**Hand-over after visit: pneumatic three-jaw gripper for loading robots**

The customer runs his own turning cells and repairs them himself. Robots load round blanks, held from outside, and rings, held from inside. He needs a self-centring, air-driven gripper with three parallel jaws. His fitters want to change worn seals at the bench with ordinary hand tools and buy those seals anywhere.

**Work**
- Part weight up to 0.5 kg; 60 cycles a minute.
- At least 4 mm of travel per jaw.
- At 0.5 MPa, each jaw gives 74 N closing and 82 N opening, measured 30 mm beyond the finger seat.
- A blank returns to the same centre within 0.02 mm.
- Half a million cycles between greasings.

**Supply and surroundings**
- Filtered air without oil, 0.15 to 0.7 MPa, from his own valve; M5 fittings, both on one side.
- 5 to 60 °C, coolant mist, some fine chips.

**Room**
- At most 50 mm from robot flange to finger seat.
- With the jaws open, nothing outside a 75 mm circle, fittings and fingers apart.
- At most 300 g.

**Must fit**
- Flange: 34 mm spigot, 2 mm high; three M4 bolts on a 44 mm circle; a 3 mm dowel on that circle, 30° from a bolt. Some flanges are tapped, others have clearance holes.
- His fingers: two M4 screws 11 mm apart in line with the travel, 8 mm of thread, with a 2 mm key midway.
- His round 4 mm magnetic switches must sense both ends of the stroke.

**Making it**
We expect 3,000 a year. This is a middle-priced product: it must not cost like a precision chuck, but a cheap one that wears out will come back to us. We are a small machining shop for pneumatic parts. Large casting dies are out of reach; small, simple tools can be paid for. One fitter assembles each unit at a bench, without a press.

# The design

## What the grip demands

Three jaws at 74 N on steel with a friction of 0.1 hold 3 × 74 × 0.1 = 22 N. A 0.5 kg part weighs 4.9 N, so the grip holds 4.5 times the part's weight, gravity included.

The hard part is the finger's length. The force acts about 40 mm above the jaw's guide, and the guide is about 19 mm long with the jaws closed, less when they open. Its floor and lips together carry up to about four times the grip. At a greased friction of 0.15, the drive must therefore supply 1 + 0.15 × 4 = 1.6 times the wanted force.

At 0.7 MPa the finger loads rise to 104 N closing and 115 N opening.

## One piston, three jaws

| Drive | At the brief's limits | Verdict |
|---|---|---|
| Plain cone, springs to close | Springs need 74 × 1.6 = 118 N per jaw. The cone gives 139 N, so (139 − 118) / 1.6 = 13 N is left for opening | Fails 82 N |
| Three bell cranks | Can give the force, but adds three levers, three pins and their play | More to make and wear |
| Wedge that hooks into each jaw | One piece pushes and pulls all three jaws | Chosen |

The piston must enter through the 34 mm spigot recess, so 32 mm is the largest standard bore. With a 10 mm rod it gives 402 N out and 363 N back at 0.5 MPa. A 25 mm bore with the same rod would leave about 42 N closing per jaw.

## How steep the wedge

I allow 20 N for seal drag.

| Slope from the axis | Closing grip | Effect |
|---|---|---|
| 25° | 108 N | Needs 8.8 mm of piston travel. Cylinder and wedge pocket each grow 2.6 mm, and the height reaches 50.2 mm |
| 34° | 343 / 3 / tan(34° + 8.5°) / 1.6 = 78 N | Chosen |
| 45° | 53 N | Too weak |

Opening gives 382 / 3 / tan 42.5° / 1.6 = 87 N. A fuller balance, which includes the wedge's axial force on the jaw, gives about 81 N closing and 86 N opening with the jaws closed. With them open it gives no less: the guide is shorter, but the wedge then acts higher up on the jaw. Both are still to be tested. The piston travels 6.2 mm. That is 4.18 mm at the jaw, less 0.12 mm of hook play: 4.06 mm.

## Hooks that pull as well as push

Each wedge arm ends in a T-shaped rib 7.6 mm wide on a 2.4 mm stem. It runs in a sloping recess in the jaw, behind two lips 2 mm thick. The rib's back opens the jaw and its two hooks close it. Working faces have 0.05 mm of play, and the hook roots have a 0.8 mm radius.

Jaws and wedge are hardened 420 stainless steel. The jaws slide in hard-anodised aluminium with 0.06 mm of play before coating, each jaw matched to its slot. Grip always loads the play the same way, which is what repeatability rests on.

## A cylinder that is also the guide

The body is 52 mm across and 42 mm high. The bore is cut straight into it. A 7 mm end wall holds the rod seal and guides the rod on a greased land of 4 mm, without a bush.

The four switch grooves are 4.3 mm wide inside with a 3.5 mm mouth, so they hold a 4 mm switch. Milling that undercut over the full length of every body is slow. About 126 m of finished body length a year justifies a simple extrusion die, and each body is then machined from the sawn profile.

Each air port meets the cylinder through a 1.5 mm drilling. The rear one enters a 32.9 mm gallery behind the bore; the front one leans 20° into the bore's end corner. No seal touches either hole, at work or on its way in.

Through holes with sunk seats take bolts from the front, and three tapped holes take bolts from behind. The two patterns alternate at 60°, with the dowel midway between a pair.

## Closing the back inside the spigot recess

Screws for a cover would compete for room with the spigot and mounting bolts. A retaining ring needs only a groove. At 0.7 MPa the cover pushes on it with 910 mm² × 0.7 = 637 N, about 8 MPa on the groove's side. The cover's outer face lies 2.2 mm deep, so a 2 mm spigot clears it.

## Pieces

| Piece | Material | Process |
|---|---|---|
| Body | Aluminium 6061-T6 | Extruded profile, sawn, turned, milled, drilled, hard anodised, polished at the seals |
| Jaw, 3 | Stainless 420 | Milled from flat bar, hardened, guide faces ground |
| Wedge rod | Stainless 420 | Turned, hooks milled, hardened, rod ground |
| Piston, magnet holder, rear cover | Aluminium 6061-T6 | Turned, anodised |
| Front plate | Stainless 304 | Laser cut, countersunk in a jig |
| Bumper | TPU | Injection moulded in a small tool |
| Magnet washer | NBR | Cut from sheet on a steel-rule die |

Bought: O-rings 28 × 2, 31 × 1.5 and two of 9.5 × 1.5; a DIN 472 ring; one M5 × 12 and three M2.5 × 6 countersunk screws; and a 28 × 18 × 2.5 mm ring magnet. The magnet should give about 9 mT at the switches, to be tested. The gripper has no cable of its own. Two hoses run to the customer's valve; a check valve for each is still to be chosen.

## The stack on the rod

One M5 screw clamps magnet holder and piston to the rod. At 3 N m it gives about 3 / (0.2 × 0.005) = 3,000 N, against 508 N of closing pull at 0.7 MPa. An O-ring round the rod's tail stops air leaking through the joint. A TPU bumper ends the opening stroke; an empty closing stroke ends on the rear cover.

## Putting it together, and getting back in

1. Fold the rod seal into the greased body.
2. Slide in the jaws and park them 6 mm out. Push the wedge rod in from the front; its hooks catch the jaws and draw them shut.
3. Hold the wedge down. From the rear, push on the piston with seals and bumper, add the holder with washer and magnet, and tighten the screw with thread locker.
4. Fit the cover and retaining ring.
5. Open the jaws, then fit the front plate and its three screws. Nothing needs a press.

With no part in the jaws, first vent both check valves by hand. Cover and piston seals come out from the rear with ring pliers and a hexagon key. For the rod seal, the front plate also comes off and the rod leaves forwards. The same plate opens the wedge pocket for grease.

## Against the brief

| Target | Verdict |
|---|---|
| 74 / 82 N per jaw | Not shown: the calculated 78 / 87 N has under a tenth to spare on an assumed friction of 0.15; to be tested |
| 4 mm travel | Not certain: 4.06 mm at nominal sizes, but 0.09 mm less piston travel uses up the 0.06 mm to spare. Tolerances are to be worked out and the stroke of each unit is to be tested |
| 0.5 kg | Met at 0.5 MPa, 4.5 times its weight at a friction of 0.1. At 0.15 MPa a jaw gives only 20 N, or 1.2 times, so the robot's acceleration there is still to be asked of the customer |
| 60 cycles a minute | Met at 100 mm/s: 6.2 / 100 = 0.06 s per stroke |
| 0.02 mm repeatability | To be tested |
| Half a million cycles between greasings | Interval set at one million; to be tested |
| 0.15 to 0.7 MPa, dry air | Low-pressure start to be tested with the check valves, which must also open at 0.15 MPa |
| 50 mm height | Met, 45.0 mm |
| 75 mm circle | Met, 65.7 mm over the open jaws' corners |
| 300 g | About 253 g without the check valves, estimated, which leaves 47 g for the two, the slot wipers, the notches' cover and the rear bumper; to be weighed with them |
| Flange, fingers, fittings, switches | Sizes met: recess 34 × 2.2 mm, M4 and 3 mm dowel on 44 mm; finger screws 11 mm apart, 8 mm of thread, 2 mm key; M5 ports 40° apart. Switching to be tested |
| 5 to 60 °C, mist and chips | Not shown: chips can enter until slot wipers and a cover for the notches are designed; then to be tested |
| Bench repair, common seals | Met, O-rings and hand tools |
| Middle price | Not costed; to be worked out for 3,000 a year before release |

Weak spots that stay open:
- **Grease.** At a friction of 0.2 the same sums give only 63 and 70 N. A 29° slope would give 75 and 83 N for about 2.5 mm more height; the friction of aged grease must be measured to decide.
- **Open slots.** The jaw slots have no wipers, and open jaws uncover part of the front plate's notches, so chips can enter. Slot wipers and a cover for the notches must be designed.
- **One jaw alone.** If a single jaw meets fixed work at 0.7 MPa, the hook roots see an estimated 865 MPa. That must not happen every cycle. The hooks' fatigue life is to be worked out; if it is short, they must be thicker.
- **Lost air.** No spring or lock holds the part, so the grip fades and a falling part can injure a fitter. Before release, each hose must get, close to its port, a pilot-operated check valve with a hand vent, to be opened before the retaining ring comes out; how long the grip then lasts is to be tested. Until then, holding the part without air is missed: the model still lacks both check valves. To be worked out is a type that opens at 0.15 MPa, takes its pilot air from the other hose and weighs at most 20 g.
- **Empty closing.** That stroke ends metal on metal. The rear cover needs a bumper, which isn't in the model yet and must not shorten the stroke.

design.py (build123d, millimetres) builds the pieces and their assembly, and ends with product, the parts list, where each made piece names the folder of its shop programs. Its other words: bodies: what moves as one, the first standing still; joins: how the copies of a body hold; joints: a tree, each at 0 in the pose drawn; flexible: thin and springy; stops: copies that meet at the end of a range; couples: gears, screws, belts and cables; order: each copy with the way it comes from, and how far; show: about six seconds of the product at work; stands: false if it is held, hung or bolted down; mounted: what a wall, door or bench holds; yearly: how many are made in a year; spec: the ratings, loads, sizes and flows of such a product; aside: pushed off its place meanwhile; drives: what moves each axis; tools: tool points with their payload.

FILE: design.py
"""Double-acting pneumatic three-jaw gripper with a wedge-hook drive.

Heights run along the cylinder's axis from the rear (mounting) face, radii from that axis,
and angles about it from jaw 1. All is drawn with the jaws closed.
"""

from math import cos, pi, radians, sin, tan

from build123d import *


# Threads: diameter, pitch, tap drill
M2_5, M4, M5 = (2.5, 0.45, 2.05), (4, 0.7, 3.3), (5, 0.8, 4.2)
DRILL_POINT, MOUTH = 140, 1.1  # carbide drills; a tapped hole is countersunk to 1.1 x its thread
TAP_LEAD, TAP_ROOM = 2, 1.5  # pitches: a bottoming tap runs past the full thread, and the drill past the tap
EDGE, FINE_EDGE = 0.3, 0.2  # broken edges and lead-ins; the finer one stands beside narrow lands

# Body
BODY_D, BODY_H = 52, 42
NOSE_D, NOSE_H = 47, 2  # the chamfer round the front face
REAR_EDGE = 0.5
LINE_Z, LINE_W, LINE_DEEP = 30, 0.5, 0.2  # fine line behind the jaws
JAWS = 3
JAW_ANGLES = [k * 360 / JAWS for k in range(JAWS)]
BOLT_ANGLES = [a + 180 / JAWS for a in JAW_ANGLES]

# Grooves for round 4 mm cylinder switches, on both sides of two of the bolts
SWITCH_D, SWITCH_R, SWITCH_MOUTH, SWITCH_SPREAD = 4.3, 22.3, 3.5, 20
SWITCH_ANGLES = [a + side * SWITCH_SPREAD for a in BOLT_ANGLES[:2] for side in (-1, 1)]

# Mounting face: PCD 44, for M4 bolts from the front or from behind
BOLT_R, BOLT_D = 22, 4.5
BOLT_SEAT_W, BOLT_SEAT_DEEP = 8, 9
MOUNT_THREAD = 8  # tapped holes behind the jaws
PIN_D, PIN_DEEP, PIN_ANGLE = 3.02, 3, 270  # for a 3 mm dowel
PIN_DRILL_D, PIN_DRILL = 2.8, 3.6
RECESS_D, RECESS_DEEP = 34.04, 2.2  # locating recess, 34 +0.05/0 once anodised; a 2 mm spigot clears its floor
RECESS_LEAD = (0.35, 0.6)

# Cylinder. Each seal is squeezed on a cone of its own, which no drilling cuts.
RING_Z, RING_GROOVE_D, RING_GROOVE_W = 2.6, 35.7, 1.6  # edge and groove to DIN 472 for a 34 mm bore
SEAT_Z, SEAT_LEAD = RING_Z + RING_GROOVE_W, (0.4, 1.1)  # 20 degrees: leads the cover seal out of the ring's groove into its seat
SHOULDER_Z = 8  # leaves the rear cover 0.1 of end play, so that its ring always seats
GALLERY_D, GALLERY_END = 32.9, 9.5  # takes the opening port's airway; the piston seal, 32.6 across, passes it free
BORE_D, BORE_Z, BORE_END = 32, 10.75, 22.9  # a 20 degree cone leads from the gallery into the bore
POCKET_D, POCKET_Z, POCKET_ARM = 16, 29.9, 11  # room for the wedge, its arms and their store of grease

# O-rings (bore, cord) and their grooves (diameter, width): 15 to 16% of squeeze
PISTON_SEAL, PISTON_GROOVE = (28, 2), (28.6, 2.5)
ROD_SEAL, ROD_GROOVE = (9.5, 1.5), (12.5, 1.85)  # size S10 and its gland, for a 10 mm rod: one in the end wall, one in the piston
COVER_SEAL, COVER_GROOVE = (31, 1.5), (31.5, 1.85)

# Rod guide: the end wall is 7 thick. The seal lies at its rear, which leaves a greased land of 4 toward the wedge.
ROD_HOLE_D, ROD_SEAL_WALL = 10, 0.8
ROD_SEAL_Z = BORE_END + ROD_SEAL_WALL + ROD_GROOVE[1] / 2

# Air ports for M5 x 0.8 fittings with studs of up to 4: angle, height
OPEN_PORT, CLOSE_PORT = (320, 8.5), (280, 24.5)
SPOT_D, SPOT_R, SPOT_BLEND = 10, 25, 0.4
PORT_THREAD = 4
# The opening airway runs straight into the gallery. The closing one leans back, square to the flank of the
# tap drill's point, into the bore's end corner. No seal touches either, at work or on its way in.
AIRWAY_D, AIRWAY_FROM, AIRWAY_L = 1.5, 3.9, 7.5  # measured from where it crosses the port's axis
AIRWAYS = [(*OPEN_PORT, 0), (*CLOSE_PORT, 90 - DRILL_POINT / 2)]

# T-slots
SLOT_Z, SLOT_H = 31.5, 6
SLOT_NECK, SLOT_FOOT = 8.04, 14.2
SLOT_END, SLOT_END_R = 7.5, 6.35  # where the T-slot cutter turns
LIP_EDGE = 0.5  # clears the fillet at the root of the jaw's neck
GUIDE_PLAY = 0.06  # the hard anodising takes 0.025 of it; each jaw is matched to its slot

# Jaw: lengths from the inner end of its pad, heights from the slot's floor
JAW_R, JAW_L, JAW_H = 8, 20, 13.5
NECK_W, FOOT_W, FOOT_H = SLOT_NECK - GUIDE_PLAY, 14, SLOT_H - GUIDE_PLAY
JAW_CORNER = 0.5
ROOT_FILLET = 0.5  # the grinding wheel runs out in it
FINGER_HOLES, FINGER_THREAD = (4.5, 15.5), 8
KEY_W, KEY_DEEP = 2.02, 2  # cross slot for the finger's 2 mm key
BEAK_L, BEAK_W = 4.2, 7.4  # the hooked end, under the front plate; neck and foot taper to it at 45 degrees
WING_LEAD_D, WING_LEAD_OFF, WING_LEAD_DEEP = 2.38, 0.6, 0.55  # a ball mill breaks the foot's leading top edges by 0.4
RELIEF_L, RELIEF_GAP = 1.6, 0.3  # the slit that passes over the plate

# Front plate, with screws to ISO 7046
PLATE_SEAT_D, PLATE_D, PLATE_T = 28, 27.6, 1.9
PLATE_Z = BODY_H - PLATE_T
NOTCH_R, NOTCH_W, NOTCH_CORNER = 9.1, 8.6, 0.5  # lets the inner finger screw pass
SCREW_R, SCREW_HOLE_D, SCREW_SINK_D = 10.5, 2.9, 5.5
SCREW_HEAD_D, SCREW_L = 4.7, 6
CROSS_L, CROSS_W, CROSS_DEEP, CROSS_TURN = 3.2, 0.7, 1.5, 60
SCREW_THREAD = 4.5

# Wedge hook: a T-rib on each arm of the wedge runs in a T-recess of its jaw
WEDGE_ANGLE = 34
RATIO = tan(radians(WEDGE_ANGLE))
HOOK_R = 12  # where the recess's floor meets the jaw's underside
HOOK_W, HOOK_T, HOOK_MOUTH, LIP_T = 8.4, 1.8, 4, 2  # its flats are wider than the neck, so it is open to both sides above the foot
HOOK_ROOT = 0.8  # radius at the roots of the hooks and of the lips, beyond their working faces
HOOK_PLAY, HOOK_ROOM = 0.05, 0.25  # on each working face, and behind the lips
RIB_W, STEM_W = 7.6, HOOK_MOUTH - 2 * HOOK_ROOT  # the slots' necks clock the ribs as they go in
RIB_LEAD = 0.5  # under the arms' flanks
WEDGE_D, WEDGE_H, WEDGE_Z, HUB_D, HUB_FILLET = 23.6, 3.4, 30.2, 12, 3.5
ROD_D, ROD_LEAD = 9.96, (0.4, 1)  # 0.02 of play in the anodised and polished hole
UNDERCUT_D, UNDERCUT_W = 9.6, 0.6  # where the grinding wheel runs out, clear of the guide's land
ROD_THREAD = 8
# For hooking in, each pad's inner end stands at the rim of the plate's seat. Within 0.5 of there either way, the rib's
# tip clears the beak and its hook lands on the lips' slope, so that the wedge draws the jaws in by itself.
PARKED = PLATE_SEAT_D / 2 - JAW_R

# Rear cover and its ring
COVER_D, COVER_T, COVER_BOSS_D, COVER_LAND = 33.92, 3.8, 22, 1.2  # the land lies behind the seal
CUP_D, CUP_FLOOR = 29, 1.8  # the magnet's holder nests in the cover
COLLAR_D, COLLAR_H = 31, 0.5  # round the cup: on a reversed cover it stands in the ring's way
RING_T, RING_BACK, RING_SHIFT, RING_GAP = 1.5, 3.3, 0.7, 21  # DIN 472 34 x 1.5 as fitted
RING_LUG_D, RING_EYE_D, RING_EYE_ANGLE = 5, 2.5, 22  # the lugs close by 5 to enter the bore
COVER_Z = RING_Z + RING_T  # the face that lies on the ring
COVER_BOSS_H = COVER_Z - RECESS_DEEP
COVER_SEAL_Z = COVER_LAND + COVER_GROOVE[1] / 2

# Piston stack, from the rear: magnet holder, washer, magnet, piston, bumper.
# One screw clamps holder and piston to the rod; an O-ring round the rod's tail parts the two air chambers.
MAGNET_D, MAGNET_BORE, MAGNET_T = 28, 18, 2.5  # about 9 mT at the switches
WASHER_D, WASHER_T, WASHER_FITTED = 24, 1, 0.8  # squeezed by 20%, with room to bulge
HOLDER_FOOT_D, HOLDER_FOOT_H, HOLDER_T = 18, 0.3, 1.2
HOLDER_HUB_D, HUB_GAP = 17.8, 0.2  # the hub stops short of the piston, so that the screw clamps the pilot
PILOT_SEAT_D, PILOT_D, PILOT_H = 13, 12.9, 1.2
HOLDER_SEAT = HOLDER_FOOT_H + HOLDER_T
HOLDER_H = HOLDER_SEAT + WASHER_FITTED + MAGNET_T - HUB_GAP
STACK_HOLE_D, STACK_HEAD_D, STACK_SUNK, STACK_SCREW_L = 5.5, 11.2, 0.2, 12  # ISO 10642 M5 x 12
STACK_KEY, STACK_KEY_DEEP = 3, 2.2
PISTON_D, PISTON_H, PISTON_WEB = 31.92, 4.5, 1.5
TAIL_LAND = 1.6  # from the rod's end to its seal's groove
BOSS_D, BOSS_H, BARB_D, BARB_H = 14, 1.2, 14.8, 0.5  # the bumper snaps over this boss
BUMPER_D, BUMPER_T = 24, 1.5
BUMPER_BORE, BUMPER_LIP, BUMPER_MOUTH = 13.8, 0.65, 15.4  # its lip grips the boss behind the barb
VENT_W, VENT_DEEP = 2, 0.4  # let air under the seated bumper
HOLDER_Z = COVER_Z + CUP_FLOOR
PISTON_Z = HOLDER_Z + HOLDER_H + HUB_GAP
SOCKET_Z = PISTON_WEB - PILOT_H
TAIL_SEAL_Z = SOCKET_Z + TAIL_LAND + ROD_GROOVE[1] / 2
ROD_Z = PISTON_Z + SOCKET_Z
ROD_L = WEDGE_Z - ROD_Z

# The piston runs 6.2 from the cover to the end wall. That is 4.18 at the jaws, of which the hooks' play takes 0.12.
TRAVEL = round(BORE_END - PISTON_Z - PISTON_H - BUMPER_T, 2)
STROKE = TRAVEL * RATIO

ON_FLOOR = (Align.CENTER, Align.CENTER, Align.MIN)


def point_length(d):
    """Length of a drill's point."""
    return d / 2 / tan(radians(DRILL_POINT / 2))


def tap_depths(thread, full):
    """How deep tap and drill go for a full thread of that length."""
    return [round(full + pitches * thread[1], 2) for pitches in (TAP_LEAD, TAP_LEAD + TAP_ROOM)]


def tapped_hole(thread, full):
    """The room of a blind tapped hole with a countersunk mouth, from z = 0 downward."""
    depth, drilled = tap_depths(thread, full)
    major, core = thread[0] / 2, thread[2] / 2
    mouth = major * MOUTH
    with BuildPart() as hole:
        with BuildSketch(Plane.XZ):
            Polygon((0, 0), (0, -drilled - point_length(2 * core)), (core, -drilled), (core, -depth),
                    (major, -depth), (major, major - mouth), (mouth, 0), align=None)
        revolve(axis=Axis.Z)
    return hole.part


def half_section(*points):
    """A closed outline of (radius, height) points, ready to revolve about Z."""
    with BuildSketch(Plane.XZ) as outline:
        with BuildLine():
            Polyline(*points, close=True)
        make_face()
    return outline.sketch


def slope_plane(x, z):
    """Square to the wedge's slope through (x, z): its X leaves the slope outward, its Z runs up the slope."""
    a = radians(WEDGE_ANGLE)
    return Plane(origin=(x, 0, z), x_dir=(cos(a), 0, sin(a)), z_dir=(-sin(a), 0, cos(a)))


def port_plane(angle, z):
    """The floor of a port's spot face, looking outward."""
    out = Vector(cos(radians(angle)), sin(radians(angle)), 0)
    return Plane(origin=out * SPOT_R + Vector(0, 0, z), z_dir=out)


def airway_plane(angle, z, lean):
    """Square to an airway where it crosses its port's axis, looking outward."""
    port = port_plane(angle, z)
    return Plane(origin=port.origin - port.z_dir * AIRWAY_FROM, z_dir=port.z_dir + Vector(0, 0, tan(radians(lean))))


def body_section(diameter):
    """The extruded profile: a round with four switch grooves."""
    with BuildSketch() as profile:
        Circle(diameter / 2)
        for angle in SWITCH_ANGLES:
            with PolarLocations(SWITCH_R, 1, angle):
                Circle(SWITCH_D / 2, mode=Mode.SUBTRACT)
                Rectangle(diameter / 4, SWITCH_MOUTH, align=(Align.MIN, Align.CENTER), mode=Mode.SUBTRACT)
    return profile.sketch


def make_body():
    outer, recess, bore, rod = BODY_D / 2, RECESS_D / 2, BORE_D / 2, ROD_HOLE_D / 2
    with BuildPart() as body:
        extrude(body_section(BODY_D), amount=BODY_H)

        # Front chamfer, rear edge and the fine line
        revolve(half_section((NOSE_D / 2, BODY_H), (outer, BODY_H - NOSE_H), (outer + 1, BODY_H)), Axis.Z, mode=Mode.SUBTRACT)
        revolve(half_section((outer - REAR_EDGE, 0), (outer + 1, 0), (outer, REAR_EDGE)), Axis.Z, mode=Mode.SUBTRACT)
        with BuildSketch(Plane.XY.offset(LINE_Z)):
            Circle(outer + 1)
            Circle(outer - LINE_DEEP, mode=Mode.SUBTRACT)
        extrude(amount=LINE_W, mode=Mode.SUBTRACT)

        # Recess, cover seat, gallery, bore, rod guide, wedge pocket and plate seat
        revolve(half_section(
            (0, 0), (recess + RECESS_LEAD[0], 0), (recess, RECESS_LEAD[1]), (recess, SEAT_Z),
            (recess + SEAT_LEAD[0], SEAT_Z), (recess, SEAT_Z + SEAT_LEAD[1]), (recess, SHOULDER_Z),
            (GALLERY_D / 2, SHOULDER_Z), (GALLERY_D / 2, GALLERY_END), (bore, BORE_Z), (bore, BORE_END),
            (rod + FINE_EDGE, BORE_END), (rod, BORE_END + FINE_EDGE), (rod, POCKET_Z - EDGE), (rod + EDGE, POCKET_Z),
            (POCKET_D / 2, POCKET_Z), (POCKET_D / 2, PLATE_Z - EDGE), (POCKET_D / 2 + EDGE, PLATE_Z),
            (PLATE_SEAT_D / 2, PLATE_Z), (PLATE_SEAT_D / 2, BODY_H), (0, BODY_H)), Axis.Z, mode=Mode.SUBTRACT)

        # Grooves for the retaining ring and the rod seal
        with Locations((0, 0, RING_Z)):
            Cylinder(RING_GROOVE_D / 2, RING_GROOVE_W, align=ON_FLOOR, mode=Mode.SUBTRACT)
        with Locations((0, 0, ROD_SEAL_Z)):
            Cylinder(ROD_GROOVE[0] / 2, ROD_GROOVE[1], mode=Mode.SUBTRACT)

        # T-slots, deepened at their inner ends for the wedge's arms
        for angle in JAW_ANGLES:
            with BuildSketch(Plane.YZ.rotated((0, 0, angle))):
                with Locations((0, SLOT_Z + SLOT_H)):
                    Rectangle(SLOT_NECK, BODY_H, align=(Align.CENTER, Align.MIN))
                    Trapezoid(SLOT_NECK + 2 * LIP_EDGE, LIP_EDGE, 45, align=(Align.CENTER, Align.MIN))
            extrude(amount=BODY_D, mode=Mode.SUBTRACT)
        with BuildSketch(Plane.XY.offset(SLOT_Z)):
            with PolarLocations(SLOT_END - SLOT_END_R, JAWS):
                RectangleRounded(BODY_D, SLOT_FOOT, SLOT_END_R, align=(Align.MIN, Align.CENTER))
        extrude(amount=SLOT_H, mode=Mode.SUBTRACT)
        with BuildSketch(Plane.XY.offset(POCKET_Z)):
            with PolarLocations(POCKET_ARM / 2, JAWS):
                SlotCenterToCenter(POCKET_ARM, SLOT_NECK)
        extrude(amount=SLOT_Z - POCKET_Z, mode=Mode.SUBTRACT)

        # Bolt holes with seats that open to the side
        with BuildSketch(Plane.XY.offset(BODY_H)):
            with PolarLocations(BOLT_R + BOLT_SEAT_W / 2, JAWS, BOLT_ANGLES[0]):
                SlotCenterToCenter(BOLT_SEAT_W, BOLT_SEAT_W)
        extrude(amount=-BOLT_SEAT_DEEP, mode=Mode.SUBTRACT)
        with Locations((0, 0, BODY_H - BOLT_SEAT_DEEP)):
            with PolarLocations(BOLT_R, JAWS, BOLT_ANGLES[0]):
                CounterSinkHole(BOLT_D / 2, BOLT_D / 2 + FINE_EDGE, BOLT_D, 90)
        with Locations(Plane.XY.rotated((180, 0, 0))):
            with PolarLocations(BOLT_R, JAWS, -BOLT_ANGLES[0]):
                CounterSinkHole(BOLT_D / 2, BOLT_D / 2 + EDGE, BODY_H, 90)

            # Tapped holes and the dowel hole of the mounting face
            with PolarLocations(BOLT_R, JAWS):
                add(tapped_hole(M4, MOUNT_THREAD), mode=Mode.SUBTRACT)
            with PolarLocations(BOLT_R, 1, -PIN_ANGLE):
                add(dowel_hole(), mode=Mode.SUBTRACT)

        # Tapped holes for the front plate
        with Locations((0, 0, PLATE_Z)):
            with PolarLocations(SCREW_R, JAWS, BOLT_ANGLES[0]):
                add(tapped_hole(M2_5, SCREW_THREAD), mode=Mode.SUBTRACT)

        # Air ports
        with Locations(port_plane(*OPEN_PORT), port_plane(*CLOSE_PORT)):
            add(spot_face(), mode=Mode.SUBTRACT)
            add(tapped_hole(M5, PORT_THREAD), mode=Mode.SUBTRACT)
        with Locations(*[airway_plane(*airway) for airway in AIRWAYS]):
            Hole(AIRWAY_D / 2, AIRWAY_L)
    return body.part


def spot_face():
    """The room over a port, with a blend round its floor, from z = 0 upward."""
    with BuildPart() as room:
        Cylinder(SPOT_D / 2, SPOT_D, align=ON_FLOOR)
        fillet(room.edges().group_by(Axis.Z)[0], SPOT_BLEND)
    return room.part


def dowel_hole():
    """The room of the reamed dowel hole, from z = 0 downward."""
    pin, drill = PIN_D / 2, PIN_DRILL_D / 2
    with BuildPart() as hole:
        revolve(half_section((0, 0), (pin + EDGE, 0), (pin, -EDGE), (pin, -PIN_DEEP), (drill, -PIN_DEEP),
                             (drill, -PIN_DRILL), (0, -PIN_DRILL - point_length(PIN_DRILL_D))), Axis.Z)
    return hole.part


RELIEF_Z = PLATE_Z - SLOT_Z - RELIEF_GAP
RELIEF_H = PLATE_T + 2 * RELIEF_GAP
FOOT_TAPER = (FOOT_W - BEAK_W) / 2


def wing_lead_plane(side):
    """Square to a taper of the jaw's foot, at the bottom of its lead-in: X points up, Z along the taper."""
    middle = Vector(FOOT_TAPER / 2 - BEAK_L, side * (FOOT_W + BEAK_W) / 4, FOOT_H - WING_LEAD_DEEP)
    return Plane(origin=middle + Vector(-1, side).normalized() * WING_LEAD_OFF, x_dir=(0, 0, 1), z_dir=(1, side, 0))


def make_jaw():
    with BuildPart() as jaw:
        # Neck and beak on a slab, with a fillet at their root
        with Locations((JAW_L / 2, 0, 0)):
            Box(2 * JAW_L, 2 * FOOT_W, FOOT_H, align=ON_FLOOR)
        with BuildSketch(Plane.XY.offset(FOOT_H)) as neck:
            with Locations((-BEAK_L, 0)):
                Rectangle(BEAK_L + JAW_L, NECK_W, align=(Align.MIN, Align.CENTER))
            fillet(neck.vertices().group_by(Axis.X)[-1], JAW_CORNER)
        extrude(amount=RELIEF_Z - FOOT_H)
        fillet(jaw.faces().filter_by(Plane.XY).sort_by(Axis.Z)[1].inner_wires()[0].edges(), ROOT_FILLET)

        # Two pads, with the cross slot and the finger threads
        with BuildSketch(Plane.XY.offset(RELIEF_Z)):
            RectangleRounded(JAW_L, NECK_W, JAW_CORNER, align=(Align.MIN, Align.CENTER))
        extrude(amount=JAW_H - RELIEF_Z)
        chamfer(jaw.edges().group_by(Axis.Z)[-1], EDGE)
        with Locations((JAW_L / 2, 0, JAW_H - KEY_DEEP)):
            Box(KEY_W, FOOT_W, KEY_DEEP, align=ON_FLOOR, mode=Mode.SUBTRACT)
        with Locations(*[(x, 0, JAW_H) for x in FINGER_HOLES]):
            add(tapped_hole(M4, FINGER_THREAD), mode=Mode.SUBTRACT)

        # Foot and beak, tapered at the inner end so that they find their slot
        with BuildSketch() as foot:
            Polygon((-BEAK_L, -BEAK_W / 2), (FOOT_TAPER - BEAK_L, -FOOT_W / 2), (JAW_L, -FOOT_W / 2),
                    (JAW_L, FOOT_W / 2), (FOOT_TAPER - BEAK_L, FOOT_W / 2), (-BEAK_L, BEAK_W / 2), align=None)
            fillet(foot.vertices().group_by(Axis.X)[-1], JAW_CORNER)
        extrude(amount=JAW_H, mode=Mode.INTERSECT)
        chamfer(jaw.edges().group_by(Axis.Z)[0], EDGE)
        with BuildSketch(Plane.YZ):
            with Locations((-FOOT_W / 2, FOOT_H), (FOOT_W / 2, FOOT_H)):
                RegularPolygon(EDGE, 4)
        extrude(amount=JAW_L, both=True, mode=Mode.SUBTRACT)

        # Lead-in along the top of each taper
        for side in (-1, 1):
            with BuildSketch(wing_lead_plane(side)):
                SlotOverall(JAW_H, WING_LEAD_D, align=(Align.MIN, Align.CENTER))
            extrude(amount=FOOT_TAPER, both=True, mode=Mode.SUBTRACT)

        # The slit that passes over the front plate
        with Locations((0, 0, RELIEF_Z + RELIEF_H / 2)):
            Box(2 * RELIEF_L, FOOT_W, RELIEF_H, mode=Mode.SUBTRACT)

        # Sloping end with the T-recess
        with BuildSketch(slope_plane(HOOK_R - JAW_R, 0)):
            RectangleRounded(HOOK_T, HOOK_W + 2 * HOOK_ROOT, HOOK_ROOT, align=(Align.MAX, Align.CENTER))
            Rectangle(HOOK_T + LIP_T, HOOK_MOUTH, align=(Align.MAX, Align.CENTER))
            with Locations((-HOOK_T - LIP_T, 0)):
                Rectangle(JAW_H, 2 * FOOT_W, align=(Align.MAX, Align.CENTER))
        extrude(amount=JAW_L, both=True, mode=Mode.SUBTRACT)
    return jaw.part


def wedge_outline():
    """The wedge seen along the axis: a hub with three arms, which run past its rim."""
    with BuildSketch() as outline:
        Circle(HUB_D / 2)
        with PolarLocations(0, JAWS):
            Rectangle(WEDGE_D / 2 + 1, RIB_W, align=(Align.MIN, Align.CENTER))
        fillet([v for v in outline.vertices() if Vector(v).length < HUB_D / 2 + 0.1], HUB_FILLET)
    return outline.sketch


def make_wedge_rod():
    rod = ROD_D / 2
    slope = slope_plane(HOOK_R, SLOT_Z - ROD_Z)
    with BuildPart() as wedge:
        # Hub and arms, with a lead-in underneath, inside the turned rim
        with BuildSketch(Plane.XY.offset(ROD_L)):
            add(wedge_outline())
        extrude(amount=WEDGE_H)
        chamfer(wedge.edges().group_by(Axis.Z)[0], RIB_LEAD)
        Cylinder(WEDGE_D / 2, ROD_L + WEDGE_H, align=ON_FLOOR, mode=Mode.INTERSECT)

        # Each arm: the rib's back, which opens the jaw, and two grooves, whose hooks close it
        for angle in JAW_ANGLES:
            with BuildSketch(Plane(Rot(0, 0, angle) * slope.location)):
                with Locations((-HOOK_PLAY, 0)):
                    Rectangle(WEDGE_H, HUB_D, align=(Align.MIN, Align.CENTER))
                with Locations(*[(HOOK_PLAY - HOOK_T, side * (STEM_W + HUB_D / 2) / 2) for side in (-1, 1)]):
                    RectangleRounded(HOOK_PLAY + LIP_T + HOOK_ROOM, HUB_D / 2, HOOK_ROOT, align=(Align.MAX, Align.CENTER))
            extrude(amount=2 * WEDGE_H, both=True, mode=Mode.SUBTRACT)

        # Rod with a lead-in for its two seals, and the tapped tail
        revolve(half_section((0, 0), (rod - ROD_LEAD[0], 0), (rod, ROD_LEAD[1]), (rod, ROD_L - UNDERCUT_W),
                             (UNDERCUT_D / 2, ROD_L - UNDERCUT_W), (UNDERCUT_D / 2, ROD_L), (0, ROD_L)), Axis.Z)
        with Locations(Plane.XY.rotated((180, 0, 0))):
            add(tapped_hole(M5, ROD_THREAD), mode=Mode.SUBTRACT)
    return wedge.part


def make_piston():
    with BuildPart() as piston:
        Cylinder(PISTON_D / 2, PISTON_H, align=ON_FLOOR)
        chamfer(piston.edges().filter_by(GeomType.CIRCLE), EDGE)
        with BuildSketch(Plane.XY.offset(PISTON_H / 2)):
            Circle(PISTON_D)
            Circle(PISTON_GROOVE[0] / 2, mode=Mode.SUBTRACT)
        extrude(amount=PISTON_GROOVE[1] / 2, both=True, mode=Mode.SUBTRACT)

        # Pilot for the magnet holder
        with BuildSketch():
            Circle(PILOT_D / 2)
        extrude(amount=-PILOT_H)
        chamfer(piston.edges().group_by(Axis.Z)[0], EDGE)

        # Boss with a barb for the bumper
        top, boss, barb = PISTON_H + BOSS_H, BOSS_D / 2, BARB_D / 2
        revolve(half_section((0, PISTON_H), (boss, PISTON_H), (boss, top - BARB_H), (barb, top - BARB_H),
                             (barb, top - EDGE), (barb - EDGE, top), (0, top)), Axis.Z)

        # Socket for the rod's tail, with the groove for its seal
        hole, socket = STACK_HOLE_D / 2, ROD_HOLE_D / 2
        revolve(half_section((0, -PILOT_H), (hole, -PILOT_H), (hole, SOCKET_Z), (socket, SOCKET_Z), (socket, top - EDGE),
                             (socket + EDGE, top), (0, top)), Axis.Z, mode=Mode.SUBTRACT)
        with Locations((0, 0, TAIL_SEAL_Z)):
            Cylinder(ROD_GROOVE[0] / 2, ROD_GROOVE[1], mode=Mode.SUBTRACT)
    return piston.part


def make_magnet_holder():
    foot, rim, hub, seat = HOLDER_FOOT_D / 2, MAGNET_D / 2, HOLDER_HUB_D / 2, PILOT_SEAT_D / 2
    floor = HOLDER_H + HUB_GAP - PILOT_H
    with BuildPart() as holder:
        revolve(half_section(
            (0, 0), (foot, 0), (foot + HOLDER_FOOT_H, HOLDER_FOOT_H), (rim - EDGE, HOLDER_FOOT_H), (rim, HOLDER_FOOT_H + EDGE),
            (rim, HOLDER_SEAT), (hub, HOLDER_SEAT), (hub, HOLDER_H - EDGE), (hub - EDGE, HOLDER_H),
            (seat + EDGE, HOLDER_H), (seat, HOLDER_H - EDGE), (seat, floor), (0, floor)), Axis.Z)
        with Locations(Plane.XY.rotated((180, 0, 0))):
            CounterSinkHole(STACK_HOLE_D / 2, STACK_HEAD_D / 2 + STACK_SUNK, HOLDER_H, 90)
    return holder.part


def make_rear_cover():
    with BuildPart() as cover:
        Cylinder(COVER_D / 2, COVER_T, align=ON_FLOOR)
        chamfer(cover.edges().filter_by(GeomType.CIRCLE), FINE_EDGE)
        with BuildSketch(Plane.XY.offset(COVER_SEAL_Z)):
            Circle(COVER_D)
            Circle(COVER_GROOVE[0] / 2, mode=Mode.SUBTRACT)
        extrude(amount=COVER_GROOVE[1] / 2, both=True, mode=Mode.SUBTRACT)

        # Collar and cup
        with Locations((0, 0, COVER_T)):
            Cylinder(COLLAR_D / 2, COLLAR_H, align=ON_FLOOR)
        with Locations((0, 0, CUP_FLOOR)):
            Cylinder(CUP_D / 2, COVER_T, align=ON_FLOOR, mode=Mode.SUBTRACT)
        chamfer(cover.edges().group_by(Axis.Z)[-1], FINE_EDGE)

        # Boss inside the retaining ring: it takes the piston's blow and gives a grip
        with BuildSketch():
            Circle(COVER_BOSS_D / 2)
        extrude(amount=-COVER_BOSS_H)
        chamfer(cover.edges().group_by(Axis.Z)[0], EDGE)
    return cover.part


def plate_outline():
    with BuildSketch() as outline:
        Circle(PLATE_D / 2)
        with PolarLocations(NOTCH_R, JAWS):
            RectangleRounded(PLATE_D, NOTCH_W, NOTCH_CORNER, align=(Align.MIN, Align.CENTER), mode=Mode.SUBTRACT)
    return outline.sketch


def make_front_plate():
    with BuildPart() as plate:
        extrude(plate_outline(), amount=PLATE_T)
        with Locations((0, 0, PLATE_T)):
            with PolarLocations(SCREW_R, JAWS, BOLT_ANGLES[0]):
                CounterSinkHole(SCREW_HOLE_D / 2, SCREW_SINK_D / 2, PLATE_T, 90)
    return plate.part


def make_bumper():
    with BuildPart() as bumper:
        Cylinder(BUMPER_D / 2, BUMPER_T, align=ON_FLOOR)
        with Locations((0, 0, BUMPER_T)):
            CounterBoreHole(BUMPER_BORE / 2, BUMPER_MOUTH / 2, BUMPER_T - BUMPER_LIP)
        with Locations((0, 0, BUMPER_T - VENT_DEEP)):
            with PolarLocations(BUMPER_D / 2, JAWS):
                Box(BUMPER_BORE, VENT_W, VENT_DEEP, align=ON_FLOOR, mode=Mode.SUBTRACT)
    return bumper.part


def make_magnet_washer():
    with BuildPart() as washer:
        Cylinder(WASHER_D / 2, WASHER_T, align=ON_FLOOR)
        Hole(MAGNET_BORE / 2)
    return washer.part


def make_magnet():
    with BuildPart() as magnet:
        Cylinder(MAGNET_D / 2, MAGNET_T, align=ON_FLOOR)
        Hole(MAGNET_BORE / 2)
    return magnet.part


def make_o_ring(bore, cord):
    with BuildPart() as ring:
        Torus((bore + cord) / 2, cord / 2)
    return ring.part


def make_retaining_ring():
    outer = RING_GROOVE_D / 2
    with BuildPart() as ring:
        with BuildSketch():
            Circle(outer)
            with Locations((RING_SHIFT, 0)):
                Circle(outer - RING_BACK + RING_SHIFT, mode=Mode.SUBTRACT)
            Polygon((0, 0), *[(2 * outer, side * 2 * outer * tan(radians(RING_GAP))) for side in (-1, 1)], align=None, mode=Mode.SUBTRACT)
            for side in (-1, 1):
                with PolarLocations(RECESS_D / 2 - RING_LUG_D / 2 + EDGE, 1, side * RING_EYE_ANGLE):
                    Circle(RING_LUG_D / 2)
                    Circle(RING_EYE_D / 2, mode=Mode.SUBTRACT)
        extrude(amount=RING_T)
    return ring.part


def make_piston_screw():
    shank, head, tip = M5[0] / 2, STACK_HEAD_D / 2, M5[0] / 10
    with BuildPart() as screw:
        revolve(half_section((0, 0), (head, 0), (shank, shank - head), (shank, tip - STACK_SCREW_L), (shank - tip, -STACK_SCREW_L), (0, -STACK_SCREW_L)), Axis.Z)
        with BuildSketch():
            RegularPolygon(STACK_KEY / 2, 6, major_radius=False)
        extrude(amount=-STACK_KEY_DEEP, mode=Mode.SUBTRACT)
    return screw.part


def make_plate_screw():
    shank, head, sink, tip = M2_5[0] / 2, SCREW_HEAD_D / 2, SCREW_SINK_D / 2, M2_5[0] / 10
    with BuildPart() as screw:
        revolve(half_section((0, 0), (head, 0), (head, head - sink), (shank, shank - sink), (shank, tip - SCREW_L),
                             (shank - tip, -SCREW_L), (0, -SCREW_L)), Axis.Z)
        # Cross recess, size 1
        for plane in (Plane.XZ, Plane.YZ):
            with BuildSketch(plane):
                Polygon((-CROSS_L / 2, 0), (-CROSS_W / 2, -CROSS_DEEP), (CROSS_W / 2, -CROSS_DEEP), (CROSS_L / 2, 0), align=None)
            extrude(amount=CROSS_W / 2, both=True, mode=Mode.SUBTRACT)
        with Locations((0, 0, -CROSS_DEEP)):
            Cone(CROSS_W / 3, CROSS_L / 4, CROSS_DEEP, align=ON_FLOOR, mode=Mode.SUBTRACT)
    return screw.part


POSE = Location(Plane(origin=(BODY_H / 2, 0, BODY_D / 2), x_dir=(0, 0, 1), z_dir=(-1, 0, 0)))


def place(z, angle=0, radius=0):
    return POSE * Rot(0, 0, angle) * Pos(radius, 0, z)


def spot(z, angle=0, radius=0):
    return [round(v, 3) for v in place(z, angle, radius).position]


def radial(angle, length=1):
    return [round(v, 4) for v in place(0, angle, length).position - POSE.position]


FORWARD, BACK = [-1, 0, 0], [1, 0, 0]

if __name__ == "__main__":
    jaw, rod_seal, plate_screw = make_jaw(), make_o_ring(*ROD_SEAL), make_plate_screw()
    assembly = Compound(children=[
        place(0) * make_body(),  # Body-1
        *[place(SLOT_Z + GUIDE_PLAY / 2, a, JAW_R) * jaw for a in JAW_ANGLES],  # Jaw
        place(ROD_Z) * make_wedge_rod(),  # Wedge rod-1
        place(PISTON_Z) * make_piston(),  # Piston-1
        place(PISTON_Z + PISTON_H / 2) * make_o_ring(*PISTON_SEAL),  # Piston seal-1
        place(PISTON_Z + PISTON_H) * make_bumper(),  # Bumper-1
        place(HOLDER_Z) * make_magnet_holder(),  # Magnet holder-1
        place(HOLDER_Z + HOLDER_SEAT) * make_magnet_washer(),  # Magnet washer-1
        place(PISTON_Z - MAGNET_T) * make_magnet(),  # Magnet-1
        place(HOLDER_Z + STACK_SUNK) * Rot(180, 0, 0) * make_piston_screw(),  # Piston screw-1
        place(ROD_SEAL_Z) * rod_seal,  # Rod seal-1
        place(PISTON_Z + TAIL_SEAL_Z) * rod_seal,  # Rod seal-2
        place(COVER_Z) * make_rear_cover(),  # Rear cover-1
        place(COVER_Z + COVER_SEAL_Z) * make_o_ring(*COVER_SEAL),  # Cover seal-1
        place(RING_Z) * make_retaining_ring(),  # Retaining ring-1
        place(PLATE_Z) * make_front_plate(),  # Front plate-1
        *[place(BODY_H, a, SCREW_R) * Rot(0, 0, CROSS_TURN - a) * plate_screw for a in BOLT_ANGLES],  # Plate screw
    ])

# Ratings: working and highest pressure, and each jaw's force at the working pressure, 30 mm out along its finger
WORK_MPA, MOST_MPA = 0.5, 0.7
OPEN_FORCE, CLOSE_FORCE, GRIP_Z = 82, 74, SLOT_Z + JAW_H + 30
PUSH_AREA = pi * BORE_D**2 / 4
PULL_AREA = PUSH_AREA - pi * ROD_HOLE_D**2 / 4

# Greased at assembly, and again after a million cycles; the air needs no oil. Greased friction is 0.1 to 0.15.
# At 0.15, with 20 N of seal drag and the fingers' overhang, a jaw gives 81 N closing and 86 N opening, or more.
SLIDE_GREASE = "lithium EP grease with MoS2, NLGI 2"
SEAL_GREASE = "lithium grease for pneumatic seals of NBR, NLGI 2"
FRICTION, GUIDE_LOAD = 0.15, 4  # the overhang loads floor and lips of a T-slot with four times the grip

JAW_COPIES = [f"Jaw-{k + 1}" for k in range(JAWS)]
JAW_NAMES = [f"jaw {k + 1}" for k in range(JAWS)]
PISTON_COPIES = ["Piston-1", "Piston seal-1", "Bumper-1", "Magnet holder-1", "Magnet washer-1", "Magnet-1", "Piston screw-1", "Rod seal-2", "Wedge rod-1"]

product = {
    "name": "Pneumatic three-jaw gripper",
    "yearly": 3000,
    "pieces": {
        "Body": {"folder": "body", "material": "aluminium 6061-T6", "finish": "aluminium"},
        "Jaw": {"folder": "jaw", "material": "stainless steel 420", "finish": "#808285 steel"},
        "Wedge rod": {"folder": "wedge_rod", "material": "stainless steel 420", "finish": "stainless steel"},
        "Piston": {"folder": "piston", "material": "aluminium 6061-T6", "finish": "aluminium"},
        "Magnet holder": {"folder": "magnet_holder", "material": "aluminium 6061-T6", "finish": "aluminium"},
        "Rear cover": {"folder": "rear_cover", "material": "aluminium 6061-T6", "finish": "aluminium"},
        "Front plate": {"folder": "front_plate", "material": "stainless steel 304", "finish": "stainless steel"},
        "Bumper": {"folder": "bumper", "material": "TPU", "finish": "#d9c27a plastic"},
        "Magnet washer": {"folder": "magnet_washer", "material": "rubber NBR", "finish": "black rubber"},
        "Magnet": {"bought": f"ring magnet {MAGNET_D} x {MAGNET_BORE} x {MAGNET_T}, bonded NdFeB, magnetised axially", "material": "NdFeB", "finish": "dark grey paint", "grams": 5.4},
        "Piston seal": {"bought": "ORING {}x{}".format(*PISTON_SEAL), "material": "rubber NBR"},
        "Rod seal": {"bought": "ORING {}x{}".format(*ROD_SEAL), "material": "rubber NBR"},
        "Cover seal": {"bought": "ORING {}x{}".format(*COVER_SEAL), "material": "rubber NBR"},
        "Retaining ring": {"bought": "DIN472 34x1.5 retaining ring for bores", "material": "spring steel", "finish": "blackened steel", "grams": 3.2, "flexible": True},
        "Piston screw": {"bought": f"ISO10642 M5x{STACK_SCREW_L}"},
        "Plate screw": {"bought": "ISO7046 M2.5x6 countersunk screw, cross recess, A2, with locking patch", "material": "stainless steel 304", "finish": "stainless steel", "grams": 0.3,
                        "threads": [{"male": True, "d": M2_5[0], "pitch": M2_5[1], "from": [0, 0, (M2_5[0] - SCREW_SINK_D) / 2], "to": [0, 0, -SCREW_L]}]},
    },
    "bodies": {"body": ["Body-1"], "piston": PISTON_COPIES, **{name: [copy] for name, copy in zip(JAW_NAMES, JAW_COPIES)}},
    "joins": [
        ["Bumper-1", "Piston-1", "snap"],
        ["Retaining ring-1", "Body-1", "snap"],
        # Medium-strength thread locker, with activator for the stainless thread; it has nothing to seal
        ["Piston screw-1", "Wedge rod-1", "glue"],
    ],
    "joints": [
        {"name": "piston", "type": "slide", "on": "body", "moves": "piston", "at": spot(PISTON_Z), "axis": FORWARD, "range": [0, TRAVEL]},
        *[{"name": name, "type": "slide", "on": "body", "moves": name, "at": spot(SLOT_Z + SLOT_H / 2, a, JAW_R + JAW_L / 2), "axis": radial(a), "range": [0, STROKE]}
          for name, a in zip(JAW_NAMES, JAW_ANGLES)],
    ],
    "stops": [{"joint": "piston", "at": 0, "between": ["Magnet holder-1", "Rear cover-1"]},
              {"joint": "piston", "at": TRAVEL, "between": ["Bumper-1", "Body-1"]}],
    # Each couple is a sliding wedge hook without teeth, and has 0.12 of backlash at the jaw
    "couples": [{"follows": name, "drive": "piston", "ratio": RATIO, "between": [copy, "Wedge rod-1"]} for name, copy in zip(JAW_NAMES, JAW_COPIES)],
    # Supply: air at 0.15 to 0.7 MPa from the user's 5/2 valve. The rear port opens the jaws, the front port closes them.
    # There is no cable or board: the piston's magnet works the user's switches in the grooves.
    # Rated and peak are the closing stroke's at 0.5 and 0.7 MPa; opening gives 402 and 563 N
    "drives": [{"joint": "piston", "by": ["Body-1", "Piston-1"], "rated": round(WORK_MPA * PULL_AREA), "peak": round(MOST_MPA * PULL_AREA), "speed": 100, "brake": False}],
    "tools": [{"on": "Jaw-1", "at": spot(GRIP_Z), "payload_kg": 0.5}],
    "order": [
        {"put": ["Body-1"]},
        {"put": ["Rod seal-1"], "from": FORWARD, "travel": 20, "grease": f"{SEAL_GREASE}: seal, rod guide and bore"},
        *[{"put": [copy], "from": radial(a), "travel": 25, "grease": f"{SLIDE_GREASE}: T-slot, foot, neck and T-recess"} for copy, a in zip(JAW_COPIES, JAW_ANGLES)],
        # The jaws lie loose where they are parked. The wedge comes straight down, picks them up and draws them shut.
        {"put": ["Wedge rod-1"], "from": FORWARD, "travel": 36, "grease": f"{SLIDE_GREASE}: ribs, and 0.5 g in the pocket",
         "aside": {copy: radial(a, PARKED) for copy, a in zip(JAW_COPIES, JAW_ANGLES)}},
        {"group": "piston", "steps": [
            {"put": ["Piston-1"]},
            {"put": ["Rod seal-2"], "from": FORWARD, "travel": 6, "grease": SEAL_GREASE},
            {"put": ["Piston seal-1"], "from": FORWARD, "travel": 8, "grease": SEAL_GREASE},
            {"put": ["Bumper-1"], "from": FORWARD, "travel": 5}]},
        # The wedge is held down while the piston goes on and its screw is tightened to 3 N m.
        {"put": ["@piston"], "from": BACK, "travel": 25},
        {"group": "holder", "steps": [
            {"put": ["Magnet holder-1"]},
            {"put": ["Magnet washer-1"], "from": FORWARD, "travel": 8},
            {"put": ["Magnet-1"], "from": FORWARD, "travel": 8}]},
        {"put": ["@holder"], "from": BACK, "travel": 20},
        {"put": ["Piston screw-1"], "from": BACK, "travel": 26},
        {"group": "cover", "steps": [
            {"put": ["Rear cover-1"]},
            {"put": ["Cover seal-1"], "from": FORWARD, "travel": 6, "grease": SEAL_GREASE}]},
        {"put": ["@cover"], "from": BACK, "travel": 10},
        {"put": ["Retaining ring-1"], "from": BACK, "travel": 6},
        # With the jaws open, the plate's notches pass their pads.
        {"put": ["Front plate-1"], "from": FORWARD, "travel": 8,
         "aside": {**{copy: radial(a, STROKE) for copy, a in zip(JAW_COPIES, JAW_ANGLES)}, **{copy: [-TRAVEL, 0, 0] for copy in PISTON_COPIES}}},
        {"put": [f"Plate screw-{k + 1}" for k in range(JAWS)], "from": FORWARD, "travel": 10},
    ],
    "show": [{"move": {"piston": TRAVEL}, "seconds": 1}, {"move": {"piston": 0}, "seconds": 1},
             {"move": {"piston": TRAVEL}, "seconds": 0.6}, {"move": {"piston": 0}, "seconds": 0.6},
             {"move": {"piston": TRAVEL}, "seconds": 1.4}, {"move": {"piston": 0}, "seconds": 1.4}],
    # It is bolted to a robot's wrist by the body's mounting face.
    "stands": False,
    "mounted": ["Body-1"],
    "spec": {
        "grams": 253,
        "size": [SLOT_Z + JAW_H, None, None],
        "mates": [["Body-1", "PCD 44"], ["Body-1", "M5"], ["Jaw-1", "M4"]],
        "work": [{"drive": "piston", "by": "fluid", "out": JAW_NAMES[0], "travel": 4, "newtons": round(JAWS * force * (1 + FRICTION * GUIDE_LOAD)),
                  "rated": round(WORK_MPA * area)}
                 for force, area in ((OPEN_FORCE, PUSH_AREA), (CLOSE_FORCE, PULL_AREA))],
        "loads": [{"in": "Body-1", "bar": 10 * MOST_MPA},
                  *[{"on": copy, "newtons": round(force * MOST_MPA / WORK_MPA), "way": radial(a, way), "at": spot(GRIP_Z, a, JAW_R + JAW_L / 2)}
                    for copy, a in zip(JAW_COPIES, JAW_ANGLES) for force, way in ((CLOSE_FORCE, 1), (OPEN_FORCE, -1))]],
        "flows": [{"of": "air", "bar": 10 * MOST_MPA, "in": spot(z, angle, SPOT_R - 1), "out": spot(room, angle, BORE_D / 2 - 0.8), "bore": 1.2}
                  for (angle, z), room in ((OPEN_PORT, GALLERY_END), (CLOSE_PORT, BORE_END - 1))],
    },
}
